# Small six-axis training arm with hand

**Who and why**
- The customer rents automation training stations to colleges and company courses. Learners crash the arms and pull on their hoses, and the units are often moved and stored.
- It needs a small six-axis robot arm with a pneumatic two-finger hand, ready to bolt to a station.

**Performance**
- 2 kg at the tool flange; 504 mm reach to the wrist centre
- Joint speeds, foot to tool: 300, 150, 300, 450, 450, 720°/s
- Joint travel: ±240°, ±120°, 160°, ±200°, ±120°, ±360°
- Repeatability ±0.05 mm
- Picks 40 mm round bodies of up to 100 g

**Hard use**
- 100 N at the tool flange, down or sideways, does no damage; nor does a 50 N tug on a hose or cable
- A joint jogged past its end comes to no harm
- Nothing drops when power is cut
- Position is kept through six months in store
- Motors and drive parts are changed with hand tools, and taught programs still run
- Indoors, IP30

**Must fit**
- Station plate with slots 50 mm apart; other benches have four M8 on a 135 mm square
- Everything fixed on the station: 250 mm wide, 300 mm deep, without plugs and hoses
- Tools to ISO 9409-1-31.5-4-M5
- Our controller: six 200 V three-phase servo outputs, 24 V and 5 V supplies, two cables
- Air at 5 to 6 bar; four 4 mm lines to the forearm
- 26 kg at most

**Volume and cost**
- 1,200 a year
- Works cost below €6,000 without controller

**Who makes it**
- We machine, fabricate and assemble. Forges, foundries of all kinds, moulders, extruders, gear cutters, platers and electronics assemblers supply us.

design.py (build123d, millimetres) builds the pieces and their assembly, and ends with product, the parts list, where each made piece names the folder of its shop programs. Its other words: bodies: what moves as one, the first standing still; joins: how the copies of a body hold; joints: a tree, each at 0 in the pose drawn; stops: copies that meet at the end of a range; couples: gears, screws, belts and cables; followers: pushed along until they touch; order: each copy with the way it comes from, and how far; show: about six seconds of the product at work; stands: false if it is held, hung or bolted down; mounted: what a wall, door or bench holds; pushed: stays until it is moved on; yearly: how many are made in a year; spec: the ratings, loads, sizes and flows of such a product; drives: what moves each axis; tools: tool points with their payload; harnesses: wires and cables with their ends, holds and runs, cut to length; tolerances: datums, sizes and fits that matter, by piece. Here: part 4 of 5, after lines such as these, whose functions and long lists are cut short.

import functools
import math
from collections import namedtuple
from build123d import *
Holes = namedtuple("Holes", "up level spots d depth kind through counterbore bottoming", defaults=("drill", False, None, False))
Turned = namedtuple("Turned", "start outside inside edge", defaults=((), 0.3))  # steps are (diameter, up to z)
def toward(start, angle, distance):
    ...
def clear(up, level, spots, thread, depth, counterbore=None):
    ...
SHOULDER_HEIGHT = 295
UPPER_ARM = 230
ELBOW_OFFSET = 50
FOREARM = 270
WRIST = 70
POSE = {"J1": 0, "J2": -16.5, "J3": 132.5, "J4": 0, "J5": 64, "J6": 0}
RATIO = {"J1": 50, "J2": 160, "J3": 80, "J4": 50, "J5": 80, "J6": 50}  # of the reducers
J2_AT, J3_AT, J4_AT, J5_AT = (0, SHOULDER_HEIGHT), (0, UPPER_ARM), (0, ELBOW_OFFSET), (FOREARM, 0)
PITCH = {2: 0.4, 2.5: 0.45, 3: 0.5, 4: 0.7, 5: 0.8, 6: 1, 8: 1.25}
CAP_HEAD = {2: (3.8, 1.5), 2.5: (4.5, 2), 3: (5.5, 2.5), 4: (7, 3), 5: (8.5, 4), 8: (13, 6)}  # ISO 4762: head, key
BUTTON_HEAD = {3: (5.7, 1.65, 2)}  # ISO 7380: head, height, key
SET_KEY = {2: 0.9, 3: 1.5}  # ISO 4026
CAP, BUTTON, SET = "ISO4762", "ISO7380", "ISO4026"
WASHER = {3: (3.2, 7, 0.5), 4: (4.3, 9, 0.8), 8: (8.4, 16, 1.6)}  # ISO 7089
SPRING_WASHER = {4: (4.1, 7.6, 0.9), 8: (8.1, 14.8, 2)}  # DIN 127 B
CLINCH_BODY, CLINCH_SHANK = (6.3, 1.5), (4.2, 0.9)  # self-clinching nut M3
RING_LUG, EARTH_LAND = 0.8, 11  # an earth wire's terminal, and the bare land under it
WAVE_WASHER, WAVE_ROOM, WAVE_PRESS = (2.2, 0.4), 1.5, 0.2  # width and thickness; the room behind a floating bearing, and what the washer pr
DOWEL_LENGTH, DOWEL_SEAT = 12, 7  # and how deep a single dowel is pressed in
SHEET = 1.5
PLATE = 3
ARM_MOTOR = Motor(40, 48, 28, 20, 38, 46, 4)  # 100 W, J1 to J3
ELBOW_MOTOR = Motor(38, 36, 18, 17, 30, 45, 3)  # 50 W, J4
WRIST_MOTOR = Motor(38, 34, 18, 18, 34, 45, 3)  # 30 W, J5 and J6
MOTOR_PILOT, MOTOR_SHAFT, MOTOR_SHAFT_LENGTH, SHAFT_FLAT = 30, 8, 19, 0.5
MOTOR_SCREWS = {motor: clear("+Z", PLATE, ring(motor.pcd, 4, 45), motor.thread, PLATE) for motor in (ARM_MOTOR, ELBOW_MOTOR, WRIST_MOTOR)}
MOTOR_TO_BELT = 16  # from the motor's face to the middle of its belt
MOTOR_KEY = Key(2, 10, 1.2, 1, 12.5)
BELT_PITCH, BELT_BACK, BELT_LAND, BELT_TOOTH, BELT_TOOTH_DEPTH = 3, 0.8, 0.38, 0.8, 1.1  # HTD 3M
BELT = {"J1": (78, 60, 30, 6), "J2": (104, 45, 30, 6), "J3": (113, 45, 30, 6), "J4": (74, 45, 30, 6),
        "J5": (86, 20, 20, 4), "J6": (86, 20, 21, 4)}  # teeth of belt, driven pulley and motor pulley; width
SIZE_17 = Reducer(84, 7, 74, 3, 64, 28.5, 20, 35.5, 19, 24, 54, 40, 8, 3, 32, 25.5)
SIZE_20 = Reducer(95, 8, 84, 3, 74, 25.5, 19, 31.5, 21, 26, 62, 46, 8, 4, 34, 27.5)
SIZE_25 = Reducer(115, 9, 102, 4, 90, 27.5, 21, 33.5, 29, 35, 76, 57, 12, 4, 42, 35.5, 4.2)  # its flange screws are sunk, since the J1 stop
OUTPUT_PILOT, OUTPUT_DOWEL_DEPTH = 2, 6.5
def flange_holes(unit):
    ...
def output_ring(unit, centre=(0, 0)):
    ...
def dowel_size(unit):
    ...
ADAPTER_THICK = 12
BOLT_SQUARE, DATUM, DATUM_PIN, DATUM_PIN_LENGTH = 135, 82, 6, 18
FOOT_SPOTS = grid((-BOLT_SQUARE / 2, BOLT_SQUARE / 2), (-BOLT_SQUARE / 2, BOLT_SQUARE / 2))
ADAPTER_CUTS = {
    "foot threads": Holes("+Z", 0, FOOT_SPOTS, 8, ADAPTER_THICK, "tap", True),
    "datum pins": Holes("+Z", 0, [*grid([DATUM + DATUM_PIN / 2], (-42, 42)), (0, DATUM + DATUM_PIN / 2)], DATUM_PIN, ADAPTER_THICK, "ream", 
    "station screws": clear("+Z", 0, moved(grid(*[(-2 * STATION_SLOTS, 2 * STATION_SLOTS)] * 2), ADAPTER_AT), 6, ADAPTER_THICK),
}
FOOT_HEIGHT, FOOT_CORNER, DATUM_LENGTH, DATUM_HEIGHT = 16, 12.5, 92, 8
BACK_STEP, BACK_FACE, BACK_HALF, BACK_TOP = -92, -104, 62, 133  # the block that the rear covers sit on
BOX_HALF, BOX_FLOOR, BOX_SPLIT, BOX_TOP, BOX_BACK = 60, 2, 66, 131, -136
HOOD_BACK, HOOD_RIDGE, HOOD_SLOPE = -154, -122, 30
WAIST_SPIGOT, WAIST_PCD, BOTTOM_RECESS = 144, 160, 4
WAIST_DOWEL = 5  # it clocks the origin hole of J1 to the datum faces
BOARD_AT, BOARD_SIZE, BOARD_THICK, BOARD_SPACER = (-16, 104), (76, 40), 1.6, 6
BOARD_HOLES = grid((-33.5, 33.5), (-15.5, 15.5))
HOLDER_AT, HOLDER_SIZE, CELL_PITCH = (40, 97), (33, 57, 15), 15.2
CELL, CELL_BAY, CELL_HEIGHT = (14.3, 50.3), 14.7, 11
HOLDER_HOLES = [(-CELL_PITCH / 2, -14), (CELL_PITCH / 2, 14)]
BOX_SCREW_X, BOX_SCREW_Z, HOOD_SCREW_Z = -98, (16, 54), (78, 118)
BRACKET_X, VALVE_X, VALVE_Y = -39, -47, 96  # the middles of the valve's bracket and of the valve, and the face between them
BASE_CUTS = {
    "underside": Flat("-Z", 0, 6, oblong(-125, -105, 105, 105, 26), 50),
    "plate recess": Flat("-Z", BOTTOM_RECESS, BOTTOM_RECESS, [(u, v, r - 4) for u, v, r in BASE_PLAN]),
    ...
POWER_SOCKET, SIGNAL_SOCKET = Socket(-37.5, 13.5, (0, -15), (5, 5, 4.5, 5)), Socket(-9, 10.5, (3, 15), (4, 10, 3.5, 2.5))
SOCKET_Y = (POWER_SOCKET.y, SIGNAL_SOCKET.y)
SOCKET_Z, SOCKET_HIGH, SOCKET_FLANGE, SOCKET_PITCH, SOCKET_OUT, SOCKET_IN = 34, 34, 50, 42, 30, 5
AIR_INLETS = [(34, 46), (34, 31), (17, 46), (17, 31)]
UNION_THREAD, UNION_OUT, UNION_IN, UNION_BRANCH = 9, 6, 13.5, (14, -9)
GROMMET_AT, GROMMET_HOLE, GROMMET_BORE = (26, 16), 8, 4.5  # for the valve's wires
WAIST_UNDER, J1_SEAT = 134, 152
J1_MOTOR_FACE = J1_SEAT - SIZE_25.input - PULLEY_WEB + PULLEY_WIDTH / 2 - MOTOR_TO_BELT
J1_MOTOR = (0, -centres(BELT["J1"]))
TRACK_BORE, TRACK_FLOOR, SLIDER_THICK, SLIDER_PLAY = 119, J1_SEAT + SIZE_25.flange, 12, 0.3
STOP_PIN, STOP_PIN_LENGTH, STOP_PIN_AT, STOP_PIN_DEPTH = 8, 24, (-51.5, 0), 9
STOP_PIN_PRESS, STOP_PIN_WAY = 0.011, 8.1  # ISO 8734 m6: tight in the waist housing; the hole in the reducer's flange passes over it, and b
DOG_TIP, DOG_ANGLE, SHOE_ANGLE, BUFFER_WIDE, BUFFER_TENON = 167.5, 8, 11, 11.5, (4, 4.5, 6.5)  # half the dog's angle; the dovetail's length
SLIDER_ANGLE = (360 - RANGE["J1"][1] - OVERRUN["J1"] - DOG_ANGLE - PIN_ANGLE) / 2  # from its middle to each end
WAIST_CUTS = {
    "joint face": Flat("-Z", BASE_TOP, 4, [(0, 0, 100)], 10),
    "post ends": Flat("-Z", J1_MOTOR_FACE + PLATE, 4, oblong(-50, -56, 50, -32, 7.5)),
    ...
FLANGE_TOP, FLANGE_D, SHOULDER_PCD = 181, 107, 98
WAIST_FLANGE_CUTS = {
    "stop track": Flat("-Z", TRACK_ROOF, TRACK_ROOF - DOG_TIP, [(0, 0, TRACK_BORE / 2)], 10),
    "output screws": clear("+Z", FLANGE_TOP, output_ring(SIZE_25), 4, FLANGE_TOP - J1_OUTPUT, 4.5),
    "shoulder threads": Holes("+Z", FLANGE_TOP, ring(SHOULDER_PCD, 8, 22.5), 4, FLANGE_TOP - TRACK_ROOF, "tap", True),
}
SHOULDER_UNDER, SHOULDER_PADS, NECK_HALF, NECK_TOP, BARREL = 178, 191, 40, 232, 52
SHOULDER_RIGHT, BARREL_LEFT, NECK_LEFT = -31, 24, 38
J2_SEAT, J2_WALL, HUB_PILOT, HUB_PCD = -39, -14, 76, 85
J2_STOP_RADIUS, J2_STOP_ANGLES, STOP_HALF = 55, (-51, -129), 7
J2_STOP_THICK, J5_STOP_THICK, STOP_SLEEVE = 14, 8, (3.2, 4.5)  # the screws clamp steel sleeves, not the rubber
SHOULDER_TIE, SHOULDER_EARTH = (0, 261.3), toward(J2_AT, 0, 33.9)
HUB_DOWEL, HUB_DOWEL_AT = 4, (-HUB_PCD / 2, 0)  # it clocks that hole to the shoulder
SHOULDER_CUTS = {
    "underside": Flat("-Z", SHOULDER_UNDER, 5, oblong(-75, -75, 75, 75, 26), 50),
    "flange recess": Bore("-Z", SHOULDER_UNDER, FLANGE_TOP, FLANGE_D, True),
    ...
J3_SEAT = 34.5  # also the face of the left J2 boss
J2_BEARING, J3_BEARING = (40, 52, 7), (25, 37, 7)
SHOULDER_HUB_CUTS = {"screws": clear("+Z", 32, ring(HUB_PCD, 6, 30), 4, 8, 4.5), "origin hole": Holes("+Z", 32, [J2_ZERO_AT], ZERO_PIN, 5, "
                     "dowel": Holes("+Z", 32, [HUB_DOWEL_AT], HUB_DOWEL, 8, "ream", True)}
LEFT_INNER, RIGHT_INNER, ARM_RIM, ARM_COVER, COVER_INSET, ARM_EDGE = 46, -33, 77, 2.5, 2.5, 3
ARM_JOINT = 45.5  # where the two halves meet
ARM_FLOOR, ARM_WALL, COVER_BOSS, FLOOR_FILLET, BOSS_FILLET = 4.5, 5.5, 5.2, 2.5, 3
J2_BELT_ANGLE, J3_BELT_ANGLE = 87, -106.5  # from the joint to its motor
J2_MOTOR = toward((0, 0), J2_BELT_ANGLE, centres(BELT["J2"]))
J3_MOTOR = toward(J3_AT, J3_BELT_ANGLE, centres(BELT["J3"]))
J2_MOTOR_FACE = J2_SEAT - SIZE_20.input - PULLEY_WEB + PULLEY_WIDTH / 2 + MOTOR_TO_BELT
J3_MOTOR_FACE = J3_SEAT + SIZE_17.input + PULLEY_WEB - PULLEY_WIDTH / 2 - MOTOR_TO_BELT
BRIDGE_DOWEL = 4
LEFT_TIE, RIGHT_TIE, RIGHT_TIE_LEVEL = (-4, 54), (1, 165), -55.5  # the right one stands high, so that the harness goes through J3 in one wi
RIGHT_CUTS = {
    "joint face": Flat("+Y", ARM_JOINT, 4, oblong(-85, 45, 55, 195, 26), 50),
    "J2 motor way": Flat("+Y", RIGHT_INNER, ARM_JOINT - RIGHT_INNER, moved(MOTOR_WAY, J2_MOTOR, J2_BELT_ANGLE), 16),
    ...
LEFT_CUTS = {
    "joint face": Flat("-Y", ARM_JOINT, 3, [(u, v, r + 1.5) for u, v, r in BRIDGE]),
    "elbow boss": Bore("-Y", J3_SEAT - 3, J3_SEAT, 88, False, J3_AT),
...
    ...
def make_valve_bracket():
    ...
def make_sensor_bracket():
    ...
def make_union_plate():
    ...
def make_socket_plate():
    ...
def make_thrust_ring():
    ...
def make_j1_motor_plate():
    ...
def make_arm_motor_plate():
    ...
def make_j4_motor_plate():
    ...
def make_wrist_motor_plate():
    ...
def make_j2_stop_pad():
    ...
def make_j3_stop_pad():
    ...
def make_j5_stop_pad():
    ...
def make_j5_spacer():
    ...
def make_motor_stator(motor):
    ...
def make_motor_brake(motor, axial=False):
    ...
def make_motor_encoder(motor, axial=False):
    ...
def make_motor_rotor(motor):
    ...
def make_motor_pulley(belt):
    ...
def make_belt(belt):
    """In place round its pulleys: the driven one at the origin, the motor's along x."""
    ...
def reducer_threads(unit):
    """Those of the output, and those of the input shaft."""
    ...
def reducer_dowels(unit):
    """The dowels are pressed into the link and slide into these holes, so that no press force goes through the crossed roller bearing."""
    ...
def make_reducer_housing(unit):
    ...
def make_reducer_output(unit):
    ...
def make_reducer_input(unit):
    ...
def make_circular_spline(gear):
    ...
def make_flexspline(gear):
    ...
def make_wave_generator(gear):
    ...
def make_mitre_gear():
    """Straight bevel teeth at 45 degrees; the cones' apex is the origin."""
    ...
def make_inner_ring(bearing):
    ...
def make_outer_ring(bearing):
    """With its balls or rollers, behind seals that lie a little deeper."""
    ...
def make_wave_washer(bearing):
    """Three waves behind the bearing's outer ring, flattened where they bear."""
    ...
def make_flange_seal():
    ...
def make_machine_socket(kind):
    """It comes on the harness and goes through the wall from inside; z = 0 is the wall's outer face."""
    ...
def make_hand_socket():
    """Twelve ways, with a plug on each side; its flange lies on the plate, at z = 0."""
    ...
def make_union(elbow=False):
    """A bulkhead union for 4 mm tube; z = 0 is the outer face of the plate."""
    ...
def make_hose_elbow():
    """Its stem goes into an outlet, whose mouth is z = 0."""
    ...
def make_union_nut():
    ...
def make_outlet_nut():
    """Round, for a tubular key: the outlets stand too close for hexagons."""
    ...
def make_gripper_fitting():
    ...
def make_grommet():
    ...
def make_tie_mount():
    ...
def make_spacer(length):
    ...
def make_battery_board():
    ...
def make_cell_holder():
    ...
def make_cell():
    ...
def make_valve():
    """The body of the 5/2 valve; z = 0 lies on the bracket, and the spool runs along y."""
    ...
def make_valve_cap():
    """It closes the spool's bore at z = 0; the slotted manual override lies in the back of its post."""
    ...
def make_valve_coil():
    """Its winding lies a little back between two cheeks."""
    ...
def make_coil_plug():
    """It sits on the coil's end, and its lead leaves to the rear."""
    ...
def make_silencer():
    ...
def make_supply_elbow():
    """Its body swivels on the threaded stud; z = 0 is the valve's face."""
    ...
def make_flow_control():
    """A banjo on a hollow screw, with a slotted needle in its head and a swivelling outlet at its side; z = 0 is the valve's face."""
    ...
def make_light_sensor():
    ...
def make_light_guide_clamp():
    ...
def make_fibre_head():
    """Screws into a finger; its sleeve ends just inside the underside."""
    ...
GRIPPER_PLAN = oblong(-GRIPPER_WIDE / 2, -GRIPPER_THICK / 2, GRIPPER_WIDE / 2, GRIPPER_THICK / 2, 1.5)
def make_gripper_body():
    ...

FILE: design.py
def make_gripper_guide():
    length = GRIPPER_END - GRIPPER_GUIDE
    with BuildPart() as guide:
        add(prism("Z", GRIPPER_PLAN, GRIPPER_GUIDE, GRIPPER_END))
        with Locations((0, 0, RACK_AT)):
            Box(GRIPPER_WIDE, JAW_WIDE + 0.1, RACK_THICK + 0.1, mode=Mode.SUBTRACT)
        with PolarLocations(0, 2):
            with Locations((JAW_FACE + JAW_STROKE[0] + 5, 0, RACK_AT - RACK_THICK)):
                Box(10, JAW_WIDE + 0.1, 20, align=ON, mode=Mode.SUBTRACT)
            with Locations((RACK_END + 1.5 + sum(JAW_STROKE) / 2, JAW_WIDE / 4 + 0.1, RACK_AT)):
                Box(3 + JAW_STROKE[1] - JAW_STROKE[0], JAW_WIDE / 2 - 0.1, RACK_THICK - 0.8, align=UNDER, mode=Mode.SUBTRACT)
        machine({"screws": clear("+Z", GRIPPER_END, GUIDE_THREADS.spots, 2.5, length, length - GUIDE_GRIP)})
    return guide.part


def make_gripper_jaw():
    with BuildPart() as jaw:
        with Locations((JAW_FACE + JAW_THICK / 2, 0, JAW_END)):
            Box(JAW_THICK, JAW_WIDE, JAW_END - RACK_AT + RACK_THICK - 1, align=UNDER)
        with Locations(((JAW_FACE + RACK_END) / 2, JAW_WIDE / 4 + 0.1, RACK_AT)):
            Box(JAW_FACE - RACK_END, JAW_WIDE / 2 - 0.2, RACK_THICK)
        with Locations((RACK_END + 1.5, JAW_WIDE / 4 + 0.1, RACK_AT)):
            Box(3, JAW_WIDE / 2 - 0.2, RACK_THICK - 1, align=UNDER)  # ends the stroke
        machine({"screws": clear("+X", JAW_FACE + JAW_THICK, JAW_SCREWS, 3, JAW_THICK)})
    return jaw.part


# ---------------------------------------------------------------- bought: fasteners
def cut_key_socket(top, key, depth):
    with BuildSketch(Plane.XY.offset(top)) as socket:
        RegularPolygon(key / 2, 6, major_radius=False)
    extrude(socket.sketch, -depth, mode=Mode.SUBTRACT)


@functools.cache
def make_screw(standard, d, length):
    r, tip = d / 2, 0.12 * d
    shank = [(0, -length), (r - tip, -length), (r, tip - length), (r, 0)]
    with BuildPart() as screw:
        if standard == CAP:
            head, key = CAP_HEAD[d]
            add(spun([*shank, (head / 2, 0), (head / 2, 0.9 * d), (head / 2 - 0.08 * d, d), (0, d)]))
            cut_key_socket(d, key, 0.55 * d)
        elif standard == BUTTON:
            head, high, key = BUTTON_HEAD[d]
            add(spun([*shank, (head / 2, 0), (head / 2, 0.15 * high), (0.44 * head, 0.5 * high), (0.34 * head, 0.8 * high), (0.22 * head, high), (0, high)]))
            cut_key_socket(high, key, 0.7 * high)
        else:
            add(spun([*shank, (0, 0)]))
            cut_key_socket(0, SET_KEY[d], 0.39 * length)
    return screw.part


@functools.cache
def make_washer(d):
    bore, outside, thick = WASHER[d]
    with BuildPart() as washer:
        Cylinder(outside / 2, thick, align=ON)
        Hole(bore / 2)
    return washer.part


def make_spring_washer(d):
    """Pressed flat."""
    bore, outside, thick = SPRING_WASHER[d]
    with BuildPart() as washer:
        Cylinder(outside / 2, thick, align=ON)
        Hole(bore / 2)
        Box(outside, 0.5, thick, align=(Align.MIN, Align.CENTER, Align.MIN), mode=Mode.SUBTRACT)
    return washer.part


def make_clinch_nut():
    with BuildPart() as nut:
        Cylinder(CLINCH_BODY[0] / 2, CLINCH_BODY[1], align=ON)
        Cylinder(CLINCH_SHANK[0] / 2, CLINCH_SHANK[1], align=UNDER)
        Hole(1.5)
    return nut.part


def make_sleeve(length):
    return turned(Turned(0, [(STOP_SLEEVE[1], length)], [(STOP_SLEEVE[0], length)], 0.1))


def make_key(key, shaft):
    with BuildPart() as part:
        add(removed(key_seat(key, shaft)["key seat"]))
    return part.part


def make_dowel(d, length):
    return turned(Turned(0, [(d, length)], (), 0.1 * d))


# ---------------------------------------------------------------- where the links stand
BASE = Pos(0, 0, ADAPTER_THICK) * Rot(0, 0, 180)
SHOULDER = BASE * Rot(0, 0, POSE["J1"])
UPPER = SHOULDER * Pos(0, 0, SHOULDER_HEIGHT) * Rot(0, POSE["J2"], 0)
ELBOW = UPPER * Pos(0, 0, UPPER_ARM) * Rot(0, POSE["J3"] - 90, 0)
FORE = ELBOW * Pos(0, 0, ELBOW_OFFSET) * Rot(POSE["J4"], 0, 0)
PITCHED = FORE * Pos(FOREARM, 0, 0) * Rot(0, POSE["J5"], 0)
ROLLED = PITCHED * seat("+X", 0, turn=POSE["J6"])
HAND = ROLLED * Pos(0, 0, WRIST)

# A drive: its link, the way its motor's shaft points, the motor's face, axis and turn, the joint's axis, and the way from there to the motor
Drive = namedtuple("Drive", "link body up face spot turn joint angle motor axial")
DRIVES = {
    "J1": Drive(BASE, "base", "+Z", J1_MOTOR_FACE, J1_MOTOR, 0, (0, 0), -90, ARM_MOTOR, False),
    "J2": Drive(UPPER, "upper arm", "-Y", J2_MOTOR_FACE, J2_MOTOR, J2_BELT_ANGLE, (0, 0), J2_BELT_ANGLE, ARM_MOTOR, True),
    "J3": Drive(UPPER, "upper arm", "+Y", J3_MOTOR_FACE, J3_MOTOR, J3_BELT_ANGLE, J3_AT, J3_BELT_ANGLE, ARM_MOTOR, True),
    "J4": Drive(ELBOW, "elbow", "+X", J4_MOTOR_FACE, J4_MOTOR, 180, J4_AT, J4_BELT_ANGLE, ELBOW_MOTOR, False),
    "J5": Drive(FORE, "forearm", "-Y", J5_MOTOR_FACE, J5_MOTOR, 0, J5_AT, -WRIST_BELT_ANGLE, WRIST_MOTOR, False),
    "J6": Drive(FORE, "forearm", "+Y", J6_MOTOR_FACE, J6_MOTOR, 0, J5_AT, J6_BELT_ANGLE, WRIST_MOTOR, False),
}
MOTOR_AT = {j: d.link * seat(d.up, d.face, d.spot, d.turn) for j, d in DRIVES.items()}
ROTOR_AT = {j: d.link * seat(d.up, d.face, d.spot, d.angle) for j, d in DRIVES.items()}
BELT_AT = {j: d.link * seat(d.up, d.face, d.joint, d.angle) * Pos(0, 0, MOTOR_TO_BELT) for j, d in DRIVES.items()}
REDUCERS = {"J1": (SIZE_25, "+Z", J1_SEAT), "J2": (SIZE_20, "+Y", J2_SEAT), "J3": (SIZE_17, "-Y", J3_SEAT), "J4": (SIZE_17, "+X", J4_SEAT)}
REDUCER_AT = {j: DRIVES[j].link * seat(up, level, DRIVES[j].joint) for j, (_, up, level) in REDUCERS.items()}
INPUT_AT = {j: DRIVES[j].link * seat(up, level, DRIVES[j].joint, DRIVES[j].angle) for j, (_, up, level) in REDUCERS.items()}
OUTPUT_AT = {j: link * seat(*REDUCERS[j][1:], spot) for j, link, spot in (("J1", SHOULDER, (0, 0)), ("J2", SHOULDER, J2_AT), ("J3", ELBOW, (0, 0)), ("J4", FORE, (0, 0)))}
PULLEY_AT = {j: INPUT_AT[j] * Pos(0, 0, -unit.input) for j, (unit, _, _) in REDUCERS.items()}
ARM_AXES, FOREARM_AXES = ("J2", "J3"), ("J5", "J6")
WRIST_PLATES_AT = [MOTOR_AT[j] * Pos(0, 0, PLATE) * Rot(180, 0, 0) for j in FOREARM_AXES]

J5_INPUT = FORE * seat("-Y", 0, J5_AT, -WRIST_BELT_ANGLE)
J5_SET = FORE * seat("+Y", FORK_RIGHT, J5_AT, -WRIST_BELT_ANGLE)
J5_CUP = PITCHED * seat("+Y", FORK_RIGHT)
CROSS = FORE * seat("+Y", 0, J5_AT, WRIST_BELT_ANGLE)
J6_INPUT = PITCHED * seat("+X", 0, turn=WRIST_BELT_ANGLE + POSE["J5"] + 180 / MITRE_TEETH)
NOSE_AT = PITCHED * seat("+X", 0)
TRUNNION_AT = PITCHED * seat("+Y", 0)
SHOULDER_HUB_AT, ELBOW_HUB_AT = SHOULDER * seat("+Y", 0, J2_AT), ELBOW * seat("-Y", 0)
J2_BEARING_AT, J5_BEARING_AT = UPPER * seat("+Y", J3_SEAT), PITCHED * seat("+Y", WRIST_RIGHT)
SUPPORTS_AT = [UPPER * seat("-Y", RIGHT_INNER, J3_AT), FORE * seat("+Y", FORK_LEFT, J5_AT)]
INPUT_BEARINGS_AT = [J5_INPUT * Pos(0, 0, J5_INPUT_BEARING_AT), CROSS * Pos(0, 0, MITRE_BACK), CROSS * Pos(0, 0, FOREARM_LEFT - INPUT_BEARING[2]), J6_INPUT * Pos(0, 0, MITRE_BACK)]
J5_TIP_AT, J6_TIP_AT = J5_INPUT * Pos(0, 0, J5_SHAFT.start), ROLLED * Pos(0, 0, J6_BEARING_AT)
STOPS_AT = [*[SHOULDER * seat("+Y", BARREL_LEFT, toward(J2_AT, a, J2_STOP_RADIUS), a) for a in J2_STOP_ANGLES], FORE * seat("+X", FORK_ROOT, J5_STOP_AT, 90)]
SLIDER = BASE * Pos(0, 0, TRACK_FLOOR + SLIDER_THICK / 2)
SHOES_AT = [SLIDER * Rot(turn, 0, 0) * Rot(0, 0, SLIDER_ANGLE - SHOE_ANGLE / 2) * Pos(0, 0, -SLIDER_THICK / 2) for turn in (0, 180)]
J3_LINERS_AT = [ELBOW_HUB_AT * seat(up, level) for up, (_, level) in zip(("-Z", "+Z"), ELBOW_HUB.inside)]
TIES_AT = [BASE * seat("+Z", BOTTOM_RECESS, BASE_TIE, 90), SHOULDER * seat("+Y", J2_WALL, SHOULDER_TIE), UPPER * seat("+Y", LEFT_INNER + ARM_FLOOR, LEFT_TIE),
           UPPER * seat("-Y", RIGHT_TIE_LEVEL, RIGHT_TIE), ELBOW * seat("-Y", ELBOW_TIE_LEVEL, ELBOW_TIE, ELBOW_TIE_TURN), FORE * seat("+Y", FOREARM_RIGHT, FOREARM_TIE)]
CLINCH_AT = {"Bottom plate-1": [BASE * seat("-Z", BOTTOM_RECESS - SHEET, BASE_TIE)],
             "Socket plate-1": [*[FORE * seat("+Y", FOREARM_RIGHT, spot) for spot in HAND_SOCKET_SCREWS], FORE * seat("-Y", FOREARM_RIGHT - SHEET, FOREARM_TIE)]}
CLINCHES = [(plate, place) for plate, places in CLINCH_AT.items() for place in places]
SOCKETS_AT = [BASE * seat("-X", BOX_BACK, (y, SOCKET_Z)) for y in SOCKET_Y]
INLETS_AT = [BASE * seat("-X", BOX_BACK, spot) for spot in AIR_INLETS]
OUTLETS_AT = [FORE * seat("+Y", FOREARM_LEFT + SHEET, (PORT_X, z)) for z in PORT_Z]
HOSE_ELBOWS_AT = [place * Pos(0, 0, UNION_OUT) for place in OUTLETS_AT[:2]]
HAND_SOCKET_AT = FORE * seat("-Y", FOREARM_RIGHT - SHEET, (PORT_X, 0))

BOARD = BASE * seat("-X", BACK_FACE - BOARD_SPACER, BOARD_AT, 180)
HOLDER = BASE * seat("-X", BACK_FACE, HOLDER_AT)
CELLS_AT = [HOLDER * seat(up, -sense(up) * CELL[1] / 2, (sense(up) * CELL_PITCH / 2, CELL_HEIGHT)) for up in ("+Y", "-Y")]
VALVE = BASE * seat("+Y", VALVE_Y, (VALVE_X, VALVE_Z))
VALVE_CAPS_AT = [VALVE * seat(up, sense(up) * VALVE_LONG / 2, (0, VALVE_THICK / 2)) for up in ("+Y", "-Y")]
COILS_AT = [place * Pos(COIL_X, 0, PILOT_CAP) for place in VALVE_CAPS_AT]
COIL_PLUGS_AT = [place * Pos(0, 0, COIL_SIZE[2]) for place in COILS_AT]
SILENCERS_AT, SUPPLY_AT, THROTTLES_AT = over(VALVE, VALVE_FRONT)[::2], over(VALVE, VALVE_FRONT)[1] * Rot(0, 0, SUPPLY_TURN), over(VALVE, VALVE_REAR)
FIBRE_HEAD_AT = HAND * seat("-Z", FINGER_FROM, LIGHT_GUIDE_AT)
SENSOR = FORE * seat("+Z", ARM_HALF_HEIGHT + SHEET, SENSOR_AT, SENSOR_TURN)


# ---------------------------------------------------------------- screws
def on(link, level, spots):
    return [link * Pos(*spot, level) for spot in spots]


def on_flat(link, thread, shaft, length):
    """A set screw whose tip bears on a shaft's flat."""
    return [link * seat("+X", shaft / 2 - SHAFT_FLAT + length, thread.spots[0])]


OUTPUT_DOWELS_AT = {**{j: over(OUTPUT_AT[j], reducer_dowels(REDUCERS[j][0]), -OUTPUT_DOWEL_DEPTH) for j in ARM_AXES},
                    "J5": on(J5_CUP, SET_14.length - SET_14.boss_thick, CUP_DOWELS[SET_14]), "J6": on(ROLLED, J6_OUTPUT - SET_11.boss_thick, CUP_DOWELS[SET_11])}
# Each link that holds 200 V wires has an earth screw: its body, link, thread, and the way its terminal points
EARTHS = {"Base": ("base", BASE, BASE_CUTS, "+Z"), "Shoulder": ("shoulder", SHOULDER, SHOULDER_CUTS, (-0.25, 0, -1)), "Arm": ("upper arm", UPPER, LEFT_CUTS, "+Z"),
          "Elbow": ("elbow", ELBOW, ELBOW_CUTS, (-1, 0, -0.3)), "Forearm": ("forearm", FORE, FOREARM_CUTS, (-1, 0, -1))}
# Set screws and the screws of reducers, pulleys, motors, hubs and stops go in with medium thread locker; foot bolts and earth screws have spring washers.
Screws = namedtuple("Screws", "standard d length body places washers sprung", defaults=(False, False))
TIE_BODIES = ["base", "shoulder", "upper arm", "upper arm", "elbow", "forearm"]
TIE_NAMES = ["Base", "Shoulder", "Left", "Right", "Elbow", "Forearm"]
SCREWS = {
    "Foot bolt": Screws(CAP, 8, 30, "base", on(BASE, FOOT_HEIGHT, FOOT_SPOTS), True, True),
    "Bottom screw": Screws(BUTTON, 3, 6, "base", over(BASE, BASE_CUTS["plate threads"], SHEET)),
    "Waist screw": Screws(CAP, 5, 16, "base", over(BASE, WAIST_CUTS["ring screws"])),
    **{f"{side} {cover} screw": Screws(BUTTON, 3, 6, "base", [BASE * seat(up, sense(up) * BOX_HALF, (BOX_SCREW_X, z)) for z in heights])
       for side, up in (("Left", "+Y"), ("Right", "-Y")) for cover, heights in (("box", BOX_SCREW_Z), ("hood", HOOD_SCREW_Z))},
    "Socket screw": Screws(BUTTON, 3, 6, "base", [BASE * seat("-X", BOX_BACK, spot) for spot in SOCKET_SCREWS]),
    **{f"{name} earth screw": Screws(CAP, 4, 8, body, over(link, cuts["earth thread"], RING_LUG), sprung=True) for name, (body, link, cuts, _) in EARTHS.items()},
    "Board screw": Screws(BUTTON, 3, 6, "base", on(BOARD, BOARD_THICK, BOARD_HOLES)),
    "Holder screw": Screws(BUTTON, 3, 8, "base", on(HOLDER, TIE_FOOT, HOLDER_HOLES)),
    "Valve bracket screw": Screws(CAP, 4, 10, "base", over(BASE, BASE_CUTS["bracket threads"], PLATE)),
    "Valve screw": Screws(CAP, 3, 16, "base", over(BASE, VALVE_THREADS, VALVE_THICK), True),
    **{f"Coil plug screw {k + 1}": Screws(CAP, 2, 8, "base", over(place, COIL_THREAD, COIL_PLUG_GRIP)) for k, place in enumerate(COILS_AT)},
    **{f"{j} flange screw": Screws(CAP, unit.thread, 16 if unit is SIZE_20 else 12, DRIVES[j].body, over(REDUCER_AT[j], flange_holes(unit))) for j, (unit, _, _) in REDUCERS.items()},
    **{f"{j} pulley screw": Screws(CAP, 2.5, 8, f"{j} input", over(PULLEY_AT[j], pulley_cuts(unit)["screws"])) for j, (unit, _, _) in REDUCERS.items()},
    **{f"{j} motor screw": Screws(CAP, d.motor.thread, 8, d.body, over(MOTOR_AT[j], MOTOR_SCREWS[d.motor])) for j, d in DRIVES.items()},
    **{f"{j} set screw": Screws(SET, 3, 4, f"{j} rotor", on_flat(ROTOR_AT[j], PULLEY_THREAD, MOTOR_SHAFT, 4)) for j in DRIVES},
    "J1 plate screw": Screws(CAP, 4, 12, "base", over(BASE, WAIST_CUTS["plate threads"], PLATE), True),
    "J2 plate screw": Screws(CAP, 4, 10, "upper arm", over(UPPER, RIGHT_CUTS["plate threads"], PLATE), True),
    "J3 plate screw": Screws(CAP, 4, 10, "upper arm", over(UPPER, LEFT_CUTS["plate threads"], PLATE), True),
    "J4 plate screw": Screws(CAP, 3, 8, "elbow", over(ELBOW, ELBOW_CUTS["plate threads"], PLATE), True),
    "J5 plate screw": Screws(CAP, 3, 10, "forearm", over(FORE, FOREARM_CUTS["right plate threads"], PLATE), True),
    "J6 plate screw": Screws(CAP, 3, 10, "forearm", over(FORE, FOREARM_CUTS["left plate threads"], PLATE), True),
    "J1 output screw": Screws(CAP, 4, 10, "shoulder", over(SHOULDER, WAIST_FLANGE_CUTS["output screws"])),
    "J2 output screw": Screws(CAP, 4, 12, "shoulder", on(OUTPUT_AT["J2"], J2_WALL - J2_SEAT, output_ring(SIZE_20)), True),
    "J3 output screw": Screws(CAP, 3, 10, "elbow", on(OUTPUT_AT["J3"], J3_SEAT - J3_WALL, output_ring(SIZE_17))),
    "J4 output screw": Screws(CAP, 3, 10, "forearm", on(OUTPUT_AT["J4"], J4_WALL - J4_SEAT, output_ring(SIZE_17))),
    "J4 liner screw": Screws(BUTTON, 3, 6, "forearm", over(FORE * seat("+X", 0), J4_LINER_CUTS["screws"])),
    "J5 output screw": Screws(CAP, 3, 8, "wrist", over(PITCHED, WRIST_CUTS["flexspline threads"], SET_14.boss_thick)),
    "J6 output screw": Screws(CAP, SET_11.boss_thread, 12, "flange", over(ROLLED, TOOL_FLANGE_CUTS["flexspline threads"], TOOL_FLANGE.start - J6_OUTPUT + SET_11.boss_thick)),
    "Shoulder screw": Screws(CAP, 4, 16, "shoulder", over(SHOULDER, WAIST_FLANGE_CUTS["shoulder threads"], SHOULDER_PADS - FLANGE_TOP)),
    "Shoulder hub screw": Screws(CAP, 4, 10, "shoulder", over(SHOULDER_HUB_AT, SHOULDER_HUB_CUTS["screws"])),
    "J2 stop screw": Screws(CAP, 3, 20, "shoulder", [place * Pos(0, 0, J2_STOP_THICK) for place in STOPS_AT[:2]], True),
    "Bridge screw": Screws(CAP, 4, 16, "upper arm", over(UPPER, RIGHT_CUTS["joint threads"], LEFT_INNER + ARM_FLOOR - ARM_JOINT)),
    "Left cover screw": Screws(BUTTON, 3, 8, "upper arm", over(UPPER, LEFT_CUTS["cover threads"], ARM_COVER)),
    "Right cover screw": Screws(BUTTON, 3, 8, "upper arm", over(UPPER, RIGHT_CUTS["cover threads"], ARM_COVER)),
    "Elbow hub screw": Screws(CAP, 3, 8, "elbow", over(ELBOW_HUB_AT, ELBOW_HUB_CUTS["screws"])),
    "Back cover screw": Screws(CAP, 3, 8, "elbow", over(ELBOW, ELBOW_CUTS["back cover threads"], ELBOW_BACK - BACK_COVER_SEAT)),
    "Side cover screw": Screws(CAP, 3, 6, "elbow", over(ELBOW, ELBOW_CUTS["side cover threads"], SIDE_SLEEVE), True),
    "Lower cover screw": Screws(CAP, 3, 6, "elbow", over(ELBOW, ELBOW_CUTS["lower cover thread"], SIDE_SLEEVE), True),
    "Left forearm screw": Screws(CAP, 3, 8, "forearm", over(FORE, FOREARM_CUTS["left cover threads"], COVER_SEAT)),
    "Right forearm screw": Screws(CAP, 3, 8, "forearm", over(FORE, FOREARM_CUTS["right cover threads"], COVER_SEAT)),  # they end inside the thin cheek, behind which the wrist's lug passes
    "Union plate screw": Screws(BUTTON, 3, 6, "forearm", over(FORE, FOREARM_CUTS["left port threads"], SHEET)),
    "Socket plate screw": Screws(BUTTON, 3, 6, "forearm", over(FORE, FOREARM_CUTS["right port threads"], SHEET)),
    "Hand socket screw": Screws(BUTTON, 3, 6, "forearm", [FORE * seat("-Y", FOREARM_RIGHT - SHEET - 2, spot) for spot in HAND_SOCKET_SCREWS]),
    "Sensor bracket screw": Screws(CAP, 4, 8, "forearm", over(FORE, FOREARM_CUTS["bracket threads"], SHEET)),
    "Sensor screw": Screws(CAP, 3, 20, "forearm", over(FORE, FOREARM_CUTS["sensor threads"], SENSOR_SIZE[2])),
    "J5 stop screw": Screws(CAP, 3, 16, "forearm", [STOPS_AT[2] * Pos(0, 0, J5_STOP_THICK)], True),
    "J5 spline screw": Screws(CAP, 3, 12, "forearm", over(J5_INPUT, J5_CAP_CUTS["screws"])),
    "Retainer screw": Screws(BUTTON, 3, 8, "forearm", over(FORE, FOREARM_CUTS["retainer threads"], RETAINER_THICK)),
    "Trunnion screw": Screws(CAP, 2, 8, "wrist", over(TRUNNION_AT, TRUNNION_CUTS["screws"])),
    "J6 spline screw": Screws(CAP, 2.5, 10, "wrist", over(PITCHED, WRIST_CUTS["spline threads"], SET_11.width)),
    "Nose screw": Screws(CAP, 2.5, 8, "wrist", over(NOSE_AT, NOSE_PLATE_CUTS["screws"])),
    "Grease screw": Screws(CAP, 3, 5, "wrist", over(PITCHED, WRIST_CUTS["grease thread"])),
    "J5 generator screw": Screws(SET, 2, 3, "J5 input", on_flat(J5_SET, GENERATOR_THREAD[SET_14], SET_14.shaft, 3)),
    "J6 generator screw": Screws(SET, 2, 3, "J6 input", on_flat(J6_INPUT * Pos(0, 0, J6_SPLINE_AT), GENERATOR_THREAD[SET_11], SET_11.shaft, 3)),
    "Cross gear screw": Screws(SET, 3, 4, "cross shaft", on_flat(CROSS, MITRE_THREAD, SET_11.shaft, 4)),
    "J6 gear screw": Screws(SET, 3, 4, "J6 input", on_flat(J6_INPUT, MITRE_THREAD, SET_11.shaft, 4)),
    "Hand screw": Screws(CAP, 5, 12, "flange", over(HAND, HAND_ADAPTER_CUTS["screws"])),
    "Gripper screw": Screws(CAP, 3, 12, "flange", over(HAND, HAND_ADAPTER_CUTS["gripper threads"], (GRIPPER_THICK - TONGUE[1]) / 2 - 3.2)),
    "Guide screw": Screws(CAP, 2.5, 10, "flange", over(HAND, GUIDE_THREADS, GUIDE_GRIP)),
    "Left finger screw": Screws(CAP, 3, 10, "left jaw", over(HAND, FINGER_CUTS["jaw threads"], JAW_THICK)),
    "Right finger screw": Screws(CAP, 3, 10, "right jaw", over(HAND * Rot(0, 0, 180), FINGER_CUTS["jaw threads"], JAW_THICK)),
    "Left insert screw": Screws(CAP, 3, 6, "left jaw", over(HAND, FINGER_CUTS["insert thread"])),
    "Right insert screw": Screws(CAP, 3, 6, "right jaw", over(HAND, FINGER_CUTS["insert thread"]._replace(up="-X", level=-JAW_FACE))),
    **{f"{name} tie screw": Screws(BUTTON, 3, 5 if body == "base" else 6, body, [place * Pos(0, 0, TIE_FOOT)]) for name, body, place in zip(TIE_NAMES, TIE_BODIES, TIES_AT)},
}


def on_washers(use):
    return [place * Pos(0, 0, WASHER[use.d][2] if use.washers else 0) for place in use.places]


def screws(*size):
    return [place * Pos(0, 0, SPRING_WASHER[use.d][2] if use.sprung else 0) * make_screw(*size) for use in SCREWS.values() if use[:3] == size for place in on_washers(use)]


def washers(d):
    return [place * make_washer(d) for use in SCREWS.values() if use.washers and use.d == d for place in use.places]


def copies(piece, places):
    return [place * piece for place in places]


if __name__ == "__main__":
    arm_motors, wrist_motors = [MOTOR_AT[j] for j in ARM_AXES], [MOTOR_AT[j] for j in FOREARM_AXES]
    assembly = Compound(children=[
        BASE * make_adapter_plate(),  # Adapter plate-1
        BASE * make_base_housing(),  # Base housing-1
        BASE * Pos(0, 0, BOTTOM_RECESS - SHEET) * make_bottom_plate(),  # Bottom plate-1
        BASE * make_waist_housing(),  # Waist housing-1
        BASE * seat("+X", BOX_BACK) * make_connector_box(),  # Connector box-1
        BASE * seat("+X", HOOD_BACK) * make_battery_cover(),  # Battery cover-1
        BOARD * make_battery_board(),  # Battery board-1
        BASE * make_valve_bracket(),  # Valve bracket-1
        SHOULDER * make_waist_flange(),  # Waist flange-1
        SHOULDER * make_j1_liner(),  # J1 liner-1
        SLIDER * make_j1_stop_buffer(),  # J1 stop buffer-1
        *copies(make_j1_stop_shoe(), SHOES_AT),  # J1 stop shoe
        *copies(make_dowel(STOP_PIN + STOP_PIN_PRESS, STOP_PIN_LENGTH), over(BASE, WAIST_CUTS["stop pin"], -STOP_PIN_DEPTH)),  # J1 stop pin
        SHOULDER * make_shoulder(),  # Shoulder-1
        SHOULDER_HUB_AT * make_shoulder_hub(),  # Shoulder hub-1
        UPPER * make_upper_arm_right(),  # Upper arm right-1
        UPPER * make_upper_arm_left(),  # Upper arm left-1
        UPPER * make_arm_cover_right(),  # Arm cover right-1
        UPPER * make_arm_cover_left(),  # Arm cover left-1
        ELBOW * make_elbow(),  # Elbow-1
        ELBOW_HUB_AT * make_elbow_hub(),  # Elbow hub-1
        *copies(make_j3_liner(), J3_LINERS_AT),  # J3 liner
        ELBOW * make_elbow_back_cover(),  # Elbow back cover-1
        ELBOW * make_elbow_side_cover(),  # Elbow side cover-1
        *copies(make_sleeve(SIDE_SLEEVE), [place for cut in SIDE_THREADS.values() for place in over(ELBOW, cut)]),  # Cover sleeve
        FORE * make_forearm(),  # Forearm-1
        FORE * seat("+X", 0) * make_j4_liner(),  # J4 liner-1
        *copies(make_forearm_cover(), [FORE * seat("+Y", FOREARM_LEFT), FORE * seat("-Y", FOREARM_RIGHT)]),  # Forearm cover
        FORE * seat("+Y", FOREARM_LEFT) * make_union_plate(),  # Union plate-1
        FORE * seat("-Y", FOREARM_RIGHT) * make_socket_plate(),  # Socket plate-1
        FORE * Pos(0, 0, ARM_HALF_HEIGHT) * make_sensor_bracket(),  # Sensor bracket-1
        J5_INPUT * make_j5_input_cap(),  # J5 input cap-1
        J5_INPUT * make_j5_input_shaft(),  # J5 input shaft-1
        J5_INPUT * make_key(J5_KEY, SET_14.shaft),  # J5 key-1
        J5_SET * make_j5_spacer(),  # J5 spacer-1
        CROSS * make_bearing_retainer(),  # Bearing retainer-1
        PITCHED * make_wrist_housing(),  # Wrist housing-1
        TRUNNION_AT * make_trunnion(),  # Trunnion-1
        CROSS * make_cross_shaft(),  # Cross shaft-1
        J6_INPUT * make_j6_input_shaft(),  # J6 input shaft-1
        NOSE_AT * Pos(0, 0, J6_BEARING_AT - SHEET) * make_thrust_ring(),  # Thrust ring-1
        NOSE_AT * make_nose_plate(),  # Nose plate-1
        ROLLED * make_clamp_disc(),  # Clamp disc-1
        ROLLED * make_tool_flange(),  # Tool flange-1
        HAND * make_hand_adapter(),  # Hand adapter-1
        HAND * make_left_finger(),  # Left finger-1
        HAND * make_right_finger(),  # Right finger-1
        *copies(make_j2_stop_pad(), STOPS_AT[:2]),  # J2 stop pad
        *copies(make_sleeve(J2_STOP_THICK), STOPS_AT[:2]),  # J2 stop sleeve
        UPPER * make_j3_stop_pad(),  # J3 stop pad-1
        FORE * seat("+Y", J5_PAD_FROM, (FORK_ROOT, 0)) * make_j5_stop_pad(),  # J5 stop pad-1
        STOPS_AT[2] * make_sleeve(J5_STOP_THICK),  # J5 stop sleeve-1
        PULLEY_AT["J1"] * make_j1_pulley(),  # J1 pulley-1
        PULLEY_AT["J2"] * make_j2_pulley(),  # J2 pulley-1
        *copies(make_elbow_pulley(), [PULLEY_AT["J3"], PULLEY_AT["J4"]]),  # Elbow pulley
        MOTOR_AT["J1"] * make_j1_motor_plate(),  # J1 motor plate-1
        *copies(make_arm_motor_plate(), arm_motors),  # Arm motor plate
        ELBOW * seat("+X", J4_MOTOR_FACE, J4_MOTOR) * make_j4_motor_plate(),  # J4 motor plate-1
        *copies(make_wrist_motor_plate(), WRIST_PLATES_AT),  # Wrist motor plate
        MOTOR_AT["J1"] * make_motor_stator(ARM_MOTOR),  # Waist motor stator-1
        MOTOR_AT["J1"] * make_motor_brake(ARM_MOTOR),  # Waist motor brake-1
        MOTOR_AT["J1"] * make_motor_encoder(ARM_MOTOR),  # Waist motor encoder-1
        ROTOR_AT["J1"] * make_motor_rotor(ARM_MOTOR),  # Waist motor rotor-1
        *copies(make_motor_stator(ARM_MOTOR), arm_motors),  # Arm motor stator
        *copies(make_motor_brake(ARM_MOTOR, axial=True), arm_motors),  # Arm motor brake
        *copies(make_motor_encoder(ARM_MOTOR, axial=True), arm_motors),  # Arm motor encoder
        *copies(make_motor_rotor(ARM_MOTOR), [ROTOR_AT[j] for j in ARM_AXES]),  # Arm motor rotor
        MOTOR_AT["J4"] * make_motor_stator(ELBOW_MOTOR),  # Elbow motor stator-1
        MOTOR_AT["J4"] * make_motor_brake(ELBOW_MOTOR),  # Elbow motor brake-1
        MOTOR_AT["J4"] * make_motor_encoder(ELBOW_MOTOR),  # Elbow motor encoder-1
        ROTOR_AT["J4"] * make_motor_rotor(ELBOW_MOTOR),  # Elbow motor rotor-1
        *copies(make_motor_stator(WRIST_MOTOR), wrist_motors),  # Wrist motor stator
        *copies(make_motor_brake(WRIST_MOTOR), wrist_motors),  # Wrist motor brake
        *copies(make_motor_encoder(WRIST_MOTOR), wrist_motors),  # Wrist motor encoder
        *copies(make_motor_rotor(WRIST_MOTOR), [ROTOR_AT[j] for j in FOREARM_AXES]),  # Wrist motor rotor
        *copies(make_key(MOTOR_KEY, MOTOR_SHAFT), ROTOR_AT.values()),  # Motor key
        *copies(make_motor_pulley(BELT["J1"]), [ROTOR_AT[j] for j in REDUCERS]),  # Motor pulley
        ROTOR_AT["J5"] * make_motor_pulley(BELT["J5"]),  # Small motor pulley-1
        ROTOR_AT["J6"] * make_motor_pulley(BELT["J6"]),  # J6 motor pulley-1
        BELT_AT["J1"] * make_belt(BELT["J1"]),  # J1 belt-1
        BELT_AT["J2"] * make_belt(BELT["J2"]),  # J2 belt-1
        BELT_AT["J3"] * make_belt(BELT["J3"]),  # J3 belt-1
        BELT_AT["J4"] * make_belt(BELT["J4"]),  # J4 belt-1
        BELT_AT["J5"] * make_belt(BELT["J5"]),  # J5 belt-1
        BELT_AT["J6"] * make_belt(BELT["J6"]),  # J6 belt-1
        REDUCER_AT["J1"] * make_reducer_housing(SIZE_25),  # J1 reducer housing-1
        OUTPUT_AT["J1"] * make_reducer_output(SIZE_25),  # J1 reducer output-1
        INPUT_AT["J1"] * make_reducer_input(SIZE_25),  # J1 reducer input-1
        REDUCER_AT["J2"] * make_reducer_housing(SIZE_20),  # J2 reducer housing-1
        OUTPUT_AT["J2"] * make_reducer_output(SIZE_20),  # J2 reducer output-1
        INPUT_AT["J2"] * make_reducer_input(SIZE_20),  # J2 reducer input-1
        REDUCER_AT["J3"] * make_reducer_housing(SIZE_17),  # J3 reducer housing-1
        OUTPUT_AT["J3"] * make_reducer_output(SIZE_17),  # J3 reducer output-1
        INPUT_AT["J3"] * make_reducer_input(SIZE_17),  # J3 reducer input-1
        REDUCER_AT["J4"] * make_reducer_housing(SIZE_17),  # J4 reducer housing-1
        OUTPUT_AT["J4"] * make_reducer_output(SIZE_17),  # J4 reducer output-1
        INPUT_AT["J4"] * make_reducer_input(SIZE_17),  # J4 reducer input-1
        J5_SET * make_circular_spline(SET_14),  # J5 circular spline-1
        J5_CUP * make_flexspline(SET_14),  # J5 flexspline-1
        J5_SET * make_wave_generator(SET_14),  # J5 wave generator-1

        NOSE_AT * Pos(0, 0, J6_SPLINE_AT) * make_circular_spline(SET_11),  # J6 circular spline-1
        ROLLED * Pos(0, 0, J6_SPLINE_AT) * make_flexspline(SET_11),  # J6 flexspline-1
        J6_INPUT * Pos(0, 0, J6_SPLINE_AT) * make_wave_generator(SET_11),  # J6 wave generator-1
        *copies(make_mitre_gear(), [CROSS, J6_INPUT]),  # Mitre gear
        J2_BEARING_AT * make_inner_ring(J2_BEARING),  # J2 bearing inner ring-1
        J2_BEARING_AT * make_outer_ring(J2_BEARING),  # J2 bearing outer ring-1
        J2_BEARING_AT * make_wave_washer(J2_BEARING),  # J2 wave washer-1
        SUPPORTS_AT[0] * make_wave_washer(J3_BEARING),  # J3 wave washer-1
        *copies(make_inner_ring(J3_BEARING), SUPPORTS_AT),  # Support bearing inner ring
        *copies(make_outer_ring(J3_BEARING), SUPPORTS_AT),  # Support bearing outer ring
        J5_BEARING_AT * make_inner_ring(J5_BEARING),  # J5 bearing inner ring-1
        J5_BEARING_AT * make_outer_ring(J5_BEARING),  # J5 bearing outer ring-1
        J6_TIP_AT * make_inner_ring(J6_BEARING),  # J6 bearing inner ring-1
        J6_TIP_AT * make_outer_ring(J6_BEARING),  # J6 bearing outer ring-1
        *copies(make_inner_ring(INPUT_BEARING), INPUT_BEARINGS_AT),  # Input bearing inner ring
        *copies(make_outer_ring(INPUT_BEARING), INPUT_BEARINGS_AT),  # Input bearing outer ring
        J5_TIP_AT * make_inner_ring(J5_TIP_BEARING),  # J5 tip bearing inner ring-1
        J5_TIP_AT * make_outer_ring(J5_TIP_BEARING),  # J5 tip bearing outer ring-1
        J6_TIP_AT * make_inner_ring(J6_TIP_BEARING),  # J6 tip bearing inner ring-1
        J6_TIP_AT * make_outer_ring(J6_TIP_BEARING),  # J6 tip bearing outer ring-1
        NOSE_AT * Pos(0, 0, SEAL_AT) * make_flange_seal(),  # Flange seal-1
        SOCKETS_AT[0] * make_machine_socket(POWER_SOCKET),  # Power socket-1
        SOCKETS_AT[1] * make_machine_socket(SIGNAL_SOCKET),  # Machine socket-1
        HAND_SOCKET_AT * make_hand_socket(),  # Hand socket-1
        *copies(make_union(), INLETS_AT),  # Air inlet
        *copies(make_union(elbow=True), OUTLETS_AT),  # Air outlet
        *copies(make_hose_elbow(), HOSE_ELBOWS_AT),  # Hose elbow
        *copies(make_union_nut(), INLETS_AT),  # Union nut
        *copies(make_outlet_nut(), OUTLETS_AT),  # Outlet nut
        BASE * seat("-X", BOX_BACK, GROMMET_AT) * make_grommet(),  # Grommet-1
        *copies(make_tie_mount(), TIES_AT),  # Tie mount
        *copies(make_spacer(BOARD_SPACER), over(BASE, BASE_CUTS["board threads"])),  # Board spacer
        HOLDER * make_cell_holder(),  # Cell holder-1
        *copies(make_cell(), CELLS_AT),  # Backup cell
        VALVE * make_valve(),  # Valve-1
        *copies(make_valve_cap(), VALVE_CAPS_AT),  # Valve cap
        *copies(make_valve_coil(), COILS_AT),  # Valve coil
        *copies(make_coil_plug(), COIL_PLUGS_AT),  # Coil plug
        *copies(make_silencer(), SILENCERS_AT),  # Silencer
        SUPPLY_AT * make_supply_elbow(),  # Supply elbow-1
        *copies(make_flow_control(), THROTTLES_AT),  # Flow control
        SENSOR * make_light_sensor(),  # Light sensor-1
        SENSOR * make_light_guide_clamp(),  # Light guide clamp-1
        FIBRE_HEAD_AT * make_fibre_head(),  # Fibre head-1
        HAND * make_gripper_body(),  # Gripper body-1
        HAND * make_gripper_guide(),  # Gripper guide-1
        HAND * make_gripper_jaw(),  # Left jaw-1
        HAND * Rot(0, 0, 180) * make_gripper_jaw(),  # Right jaw-1
        *copies(make_gripper_fitting(), over(HAND, GRIPPER_PORTS)),  # Gripper fitting
        *copies(make_dowel(DATUM_PIN, DATUM_PIN_LENGTH), over(BASE, ADAPTER_CUTS["datum pins"], -ADAPTER_THICK)),  # Datum pin
        *copies(make_dowel(BRIDGE_DOWEL, DOWEL_LENGTH), over(UPPER, RIGHT_CUTS["dowels"], BRIDGE_DOWEL - DOWEL_LENGTH)),  # Bridge dowel
        *copies(make_dowel(WAIST_DOWEL, DOWEL_LENGTH), over(BASE, BASE_CUTS["waist dowel"], -DOWEL_SEAT)),  # Waist dowel
        *copies(make_dowel(HUB_DOWEL, DOWEL_LENGTH), over(SHOULDER, SHOULDER_CUTS["hub dowel"], -DOWEL_SEAT)),  # Hub dowel
        *copies(make_dowel(TOOL_PIN, DOWEL_LENGTH), over(ROLLED, TOOL_FLANGE_CUTS["pin hole"], -DOWEL_LENGTH / 2)),  # Tool pin
        *copies(make_dowel(dowel_size(SIZE_20), DOWEL_LENGTH), OUTPUT_DOWELS_AT["J2"]),  # J2 dowel
        *copies(make_dowel(dowel_size(SIZE_17), DOWEL_LENGTH), OUTPUT_DOWELS_AT["J3"]),  # J3 dowel
        *copies(make_dowel(SET_14.dowel, J5_DOWEL_LENGTH), OUTPUT_DOWELS_AT["J5"]),  # J5 dowel
        *copies(make_dowel(SET_11.dowel, DOWEL_LENGTH), OUTPUT_DOWELS_AT["J6"]),  # J6 dowel
        *copies(make_clinch_nut(), [place for _, place in CLINCHES]),  # Clinch nut
        *copies(make_spring_washer(4), [SCREWS[f"{name} earth screw"].places[0] for name in EARTHS]),  # Spring washer M4
        *copies(make_spring_washer(8), on_washers(SCREWS["Foot bolt"])),  # Spring washer M8
        *screws(CAP, 2, 8),  # Cap screw M2x8
        *screws(CAP, 2.5, 8),  # Cap screw M2.5x8
        *screws(CAP, 2.5, 10),  # Cap screw M2.5x10
        *screws(CAP, 2.5, 12),  # Cap screw M2.5x12
        *screws(CAP, 3, 5),  # Cap screw M3x5
        *screws(CAP, 3, 6),  # Cap screw M3x6
        *screws(CAP, 3, 8),  # Cap screw M3x8
        *screws(CAP, 3, 10),  # Cap screw M3x10
        *screws(CAP, 3, 12),  # Cap screw M3x12
        *screws(CAP, 3, 16),  # Cap screw M3x16
        *screws(CAP, 3, 20),  # Cap screw M3x20
        *screws(CAP, 4, 8),  # Cap screw M4x8
        *screws(CAP, 4, 10),  # Cap screw M4x10
        *screws(CAP, 4, 12),  # Cap screw M4x12
        *screws(CAP, 4, 16),  # Cap screw M4x16
        *screws(CAP, 5, 12),  # Cap screw M5x12
        *screws(CAP, 5, 16),  # Cap screw M5x16
        *screws(CAP, 8, 30),  # Cap screw M8x30
        *screws(BUTTON, 3, 5),  # Button screw M3x5
        *screws(BUTTON, 3, 6),  # Button screw M3x6
        *screws(BUTTON, 3, 8),  # Button screw M3x8
        *screws(SET, 2, 3),  # Set screw M2x3
        *screws(SET, 3, 4),  # Set screw M3x4
        *washers(3),  # Washer M3
        *washers(4),  # Washer M4
        *washers(8),  # Washer M8
    ])


# ---------------------------------------------------------------- the parts list
def point(place, *at):
    return [round(c, 3) + 0.0 for c in (place * Pos(*at or (0, 0, 0))).position]


def heading(place, up="+Z"):
    way = WAY[up[1]] * sense(up) if isinstance(up, str) else Vector(up).normalized()
    return [round(c, 6) + 0.0 for c in (place * Pos(way)).position - place.position]


def some(name, last, first=1):
    return [f"{name}-{k}" for k in range(first, last + 1)]


def made(material, finish, *names):
    return {name: {"folder": name.lower().replace(" ", "_"), "material": material, "finish": finish} for name in names}


def bought(what, finish, grams, *threads, **more):
    return {"bought": what, "finish": finish, "grams": grams, **({"threads": sum(threads, [])} if threads else {}), **more}


def tapped(cut, male=False, pitch=None):
    return [{"male": male, "d": cut.d, "pitch": pitch or PITCH[cut.d], "from": point(place), "to": point(place, 0, 0, -cut.depth)} for place in over(Location(), cut)]


def axial_thread(d, start, length, male=False, pitch=None):
    return tapped(Holes("+Z", start, [(0, 0)], d, length), male, pitch)


def motor_pieces(name, motor, what, *grams):
    finishes = ("black paint", "dark grey paint", "black plastic", "steel")
    return {f"{name} {part}": bought(what, finish, mass, *[tapped(MOTOR_THREADS[motor])] * (part == "stator")) for part, finish, mass in zip(MOTOR_PARTS, finishes, grams)}


def reducer_pieces(j, size, torque, housing, output, shaft, series=""):
    what = f"strain wave reducer, {series}hollow unit {size} with output spigot, crossed roller bearing and non-contact input seals, {RATIO[j]} to 1, {torque} N m"
    outputs, inputs = reducer_threads(REDUCERS[j][0])
    return {f"{j} reducer housing": bought(what, "steel", housing), f"{j} reducer output": bought(what, "steel", output, tapped(outputs)),
            f"{j} reducer input": bought(what, "blackened steel", shaft, tapped(inputs))}


def bearing_pieces(name, what, *grams):
    return {f"{name} {ring} ring": bought(what, "steel", grams[k]) if grams else {"bought": what} for k, ring in enumerate(("inner", "outer"))}


CASTING, BAR, HARD_BAR, STEEL, STEEL_SHEET = "aluminium A356", "aluminium 6061-T6", "aluminium 7075-T6", "steel C45", "steel DC01"
LIGHT_GREY = "#d9dad6"
MOTOR_PARTS = ("stator", "brake", "encoder", "rotor")
SERVO = "AC servo motor 200 V {} W, {} N m at 3000 rpm, 6000 rpm at most, with keyed shaft, 24 V brake and absolute encoder, sockets {}"
SET_14_NAME = f"strain wave reducer, flat cup component set 14, {RATIO['J5']} to 1, 5.4 N m"
SET_11_NAME = f"strain wave reducer, three-piece cup set of size 11 with a set-screw hub, {RATIO['J6']} to 1, 3.5 N m"
GRIPPER_NAME = "parallel gripper actuator with a 16 mm air cylinder and a 12 N closing spring, jaws matched by rack and pinion, 40 N at 6 bar, spring included"
VALVE_NAME = "5/2 double solenoid valve 24 V 1 W, M7 ports, with manual overrides"
VALVE_STUD_THREAD = axial_thread(VALVE_PORT, 0, VALVE_STUD, True, VALVE_PORT_PITCH)
SENSOR_NAME = "fibre-optic colour sensor 24 V 30 mA"
SCREW_NAME = {use: {CAP: "Cap", BUTTON: "Button", SET: "Set"}[s.standard] + f" screw M{s.d}x{s.length}" for use, s in SCREWS.items()}
WASHER_NAME = {use: f"Washer M{s.d}" for use, s in SCREWS.items() if s.washers}
SPRING_WASHER_NAME = {use: f"Spring washer M{s.d}" for use, s in SCREWS.items() if s.sprung}

PIECES = {
    **made(CASTING, f"{LIGHT_GREY} paint", "Base housing", "Waist housing", "Shoulder", "Upper arm right", "Upper arm left", "Elbow", "Forearm", "Wrist housing"),
    **made("ABS", f"{LIGHT_GREY} plastic", "Arm cover right", "Arm cover left", "Elbow back cover", "Elbow side cover", "Forearm cover"),
    **made(BAR, "aluminium", "Adapter plate", "Hand adapter", "Left finger", "Right finger"),
    **made(HARD_BAR, "aluminium", "Waist flange", "Shoulder hub", "Elbow hub", "J5 input cap", "Trunnion", "Bearing retainer", "J1 pulley", "J2 pulley", "Elbow pulley"),
    **made(STEEL, "blackened steel", "J5 input shaft", "Cross shaft", "J6 input shaft", "Clamp disc"),
    **made("wear steel 450 HB", "blackened steel", "J1 stop shoe"),
    **made("TPU", "black rubber", "J1 stop buffer", "J3 stop pad"),  # 95 Shore A
    **made(STEEL_SHEET, "blackened steel", "Thrust ring", "J5 spacer"),
    **made(STEEL, "nickel", "Nose plate", "Tool flange"),
    **made("acetal (POM)", "white plastic", "J1 liner", "J3 liner", "J4 liner"),
    **made(STEEL_SHEET, "zinc steel", "Bottom plate", "Valve bracket", "Sensor bracket", "Union plate", "Socket plate",
           "J1 motor plate", "Arm motor plate", "J4 motor plate", "Wrist motor plate"),
    **made(STEEL_SHEET, f"{LIGHT_GREY} paint", "Connector box"),
    **made(STEEL_SHEET, "dark grey paint", "Battery cover"),
    **made("rubber NBR", "black rubber", "J2 stop pad", "J5 stop pad"),
    **made("FR4", "green plastic", "Battery board"),
    **motor_pieces("Waist motor", ARM_MOTOR, SERVO.format(100, 0.32, "in the side"), 360, 190, 40, 110),
    **motor_pieces("Arm motor", ARM_MOTOR, SERVO.format(100, 0.32, "in the tail"), 360, 190, 40, 110),
    **motor_pieces("Elbow motor", ELBOW_MOTOR, SERVO.format(50, 0.16, "in the side"), 225, 115, 26, 74),
    **motor_pieces("Wrist motor", WRIST_MOTOR, SERVO.format(30, 0.095, "in the side"), 205, 115, 30, 70),
    **reducer_pieces("J1", 25, 39, 1428, 420, 200),
    **reducer_pieces("J2", 20, 52, 938, 276, 120, "high-torque "),
    **reducer_pieces("J3", 17, 22, 680, 200, 100),
    **reducer_pieces("J4", 17, 16, 680, 200, 100),
    "J5 circular spline": bought(SET_14_NAME, "steel", 50, tapped(J5_SPLINE_THREADS)),
    "J5 flexspline": bought(SET_14_NAME, "steel", 12, flexible=True),
    "J5 wave generator": bought(SET_14_NAME, "steel", 35, tapped(GENERATOR_THREAD[SET_14])),
    "J6 circular spline": bought(SET_11_NAME, "steel", 25),
    "J6 flexspline": bought(SET_11_NAME, "steel", 10, flexible=True),
    "J6 wave generator": bought(SET_11_NAME, "steel", 18, tapped(GENERATOR_THREAD[SET_11])),
    "Mitre gear": bought(f"mitre gear, module {MITRE_MODULE}, {MITRE_TEETH} teeth, hardened, 5 mm bore", "steel", 7, tapped(MITRE_THREAD)),
    "Motor pulley": bought("flanged aluminium timing pulley HTD 3M, 30 teeth, for a 6 mm belt, 8 mm bore", "aluminium", 15, tapped(PULLEY_THREAD)),
    "Small motor pulley": bought("flanged aluminium timing pulley HTD 3M, 20 teeth, for a 4 mm belt, 8 mm bore", "aluminium", 7, tapped(PULLEY_THREAD)),
    "J6 motor pulley": bought("flanged aluminium timing pulley HTD 3M, 21 teeth, for a 4 mm belt, 8 mm bore", "aluminium", 8, tapped(PULLEY_THREAD)),
    **{f"{j} belt": bought(f"timing belt HTD {BELT[j][0] * BELT_PITCH}-3M-{BELT[j][3]}", "black rubber", 4, material="rubber CR") for j in BELT},
    **bearing_pieces("J2 bearing", "thin section bearing 40 x 52 x 7, radial, 3.4 kN", 13.3, 18.6),
    **bearing_pieces("J5 bearing", "thin section bearing 50 x 65 x 7, radial, 6.1 kN", 20.7, 30.5),
    **bearing_pieces("J6 bearing", "slim sealed crossed roller bearing, 25 bore, 41 outside, 8 wide, 3.8 kN", 14, 34),
    **bearing_pieces("Support bearing", "BEARING 6805"),
    **bearing_pieces("Input bearing", "BEARING 6800"),
    **bearing_pieces("J5 tip bearing", "BEARING 684"),
    **bearing_pieces("J6 tip bearing", "BEARING 683"),
    "Flange seal": bought("lip seal 40 x 47 x 4, NBR", "black rubber", 3, material="rubber NBR"),
    **{f"{j} wave washer": bought(f"wave washer for a {bearing[1]} mm bearing, {WAVE_WASHER[1]} thick, 3.5 high when free", "blackened steel", grams, material="spring steel", flexible=True)
       for j, bearing, grams in (("J2", J2_BEARING, 1.1), ("J3", J3_BEARING, 0.8))},
    **{name: bought(f"parallel key DIN 6885 A, {key.width} x {key.width} x {key.length}", "steel", grams) for name, key, grams in (("Motor key", MOTOR_KEY, 0.3), ("J5 key", J5_KEY, 0.2))},
    "Power socket": bought("keyed and latched panel socket for the power cable, 25 pins with sleeved solder cups, 500 V 10 A, leading earth pin bonded to the shell", "zinc steel", 65, tapped(SOCKET_THREADS)),
    "Machine socket": bought("keyed and latched panel socket for the signal cable, 40 sleeves with solder cups, 50 V 3 A, screen on the shell", "zinc steel", 55, tapped(SOCKET_THREADS)),
    "Hand socket": bought("feed-through panel socket for the hand's signals, 12 ways, 50 V 2 A", "black plastic", 4),
    "Air inlet": bought("bulkhead push-in union for 4 mm tube, straight", "nickel", 6, axial_thread(UNION_THREAD, 3.5, 3.5 + SHEET, True, 0.75)),
    "Air outlet": bought("bulkhead push-in union for 4 mm tube, elbow", "nickel", 7, axial_thread(UNION_THREAD, 3.5, 3.5 + SHEET, True, 0.75)),
    "Hose elbow": bought("push-in elbow with a plug-in stem, for 4 mm tube", "black plastic", 2.5),
    "Union nut": bought("bulkhead lock nut M9 x 0.75", "nickel", 1, axial_thread(UNION_THREAD, 2.5, 2.5, False, 0.75)),
    "Outlet nut": bought("slotted round nut M9 x 0.75, 11 across", "nickel", 1, axial_thread(UNION_THREAD, 2.5, 2.5, False, 0.75)),
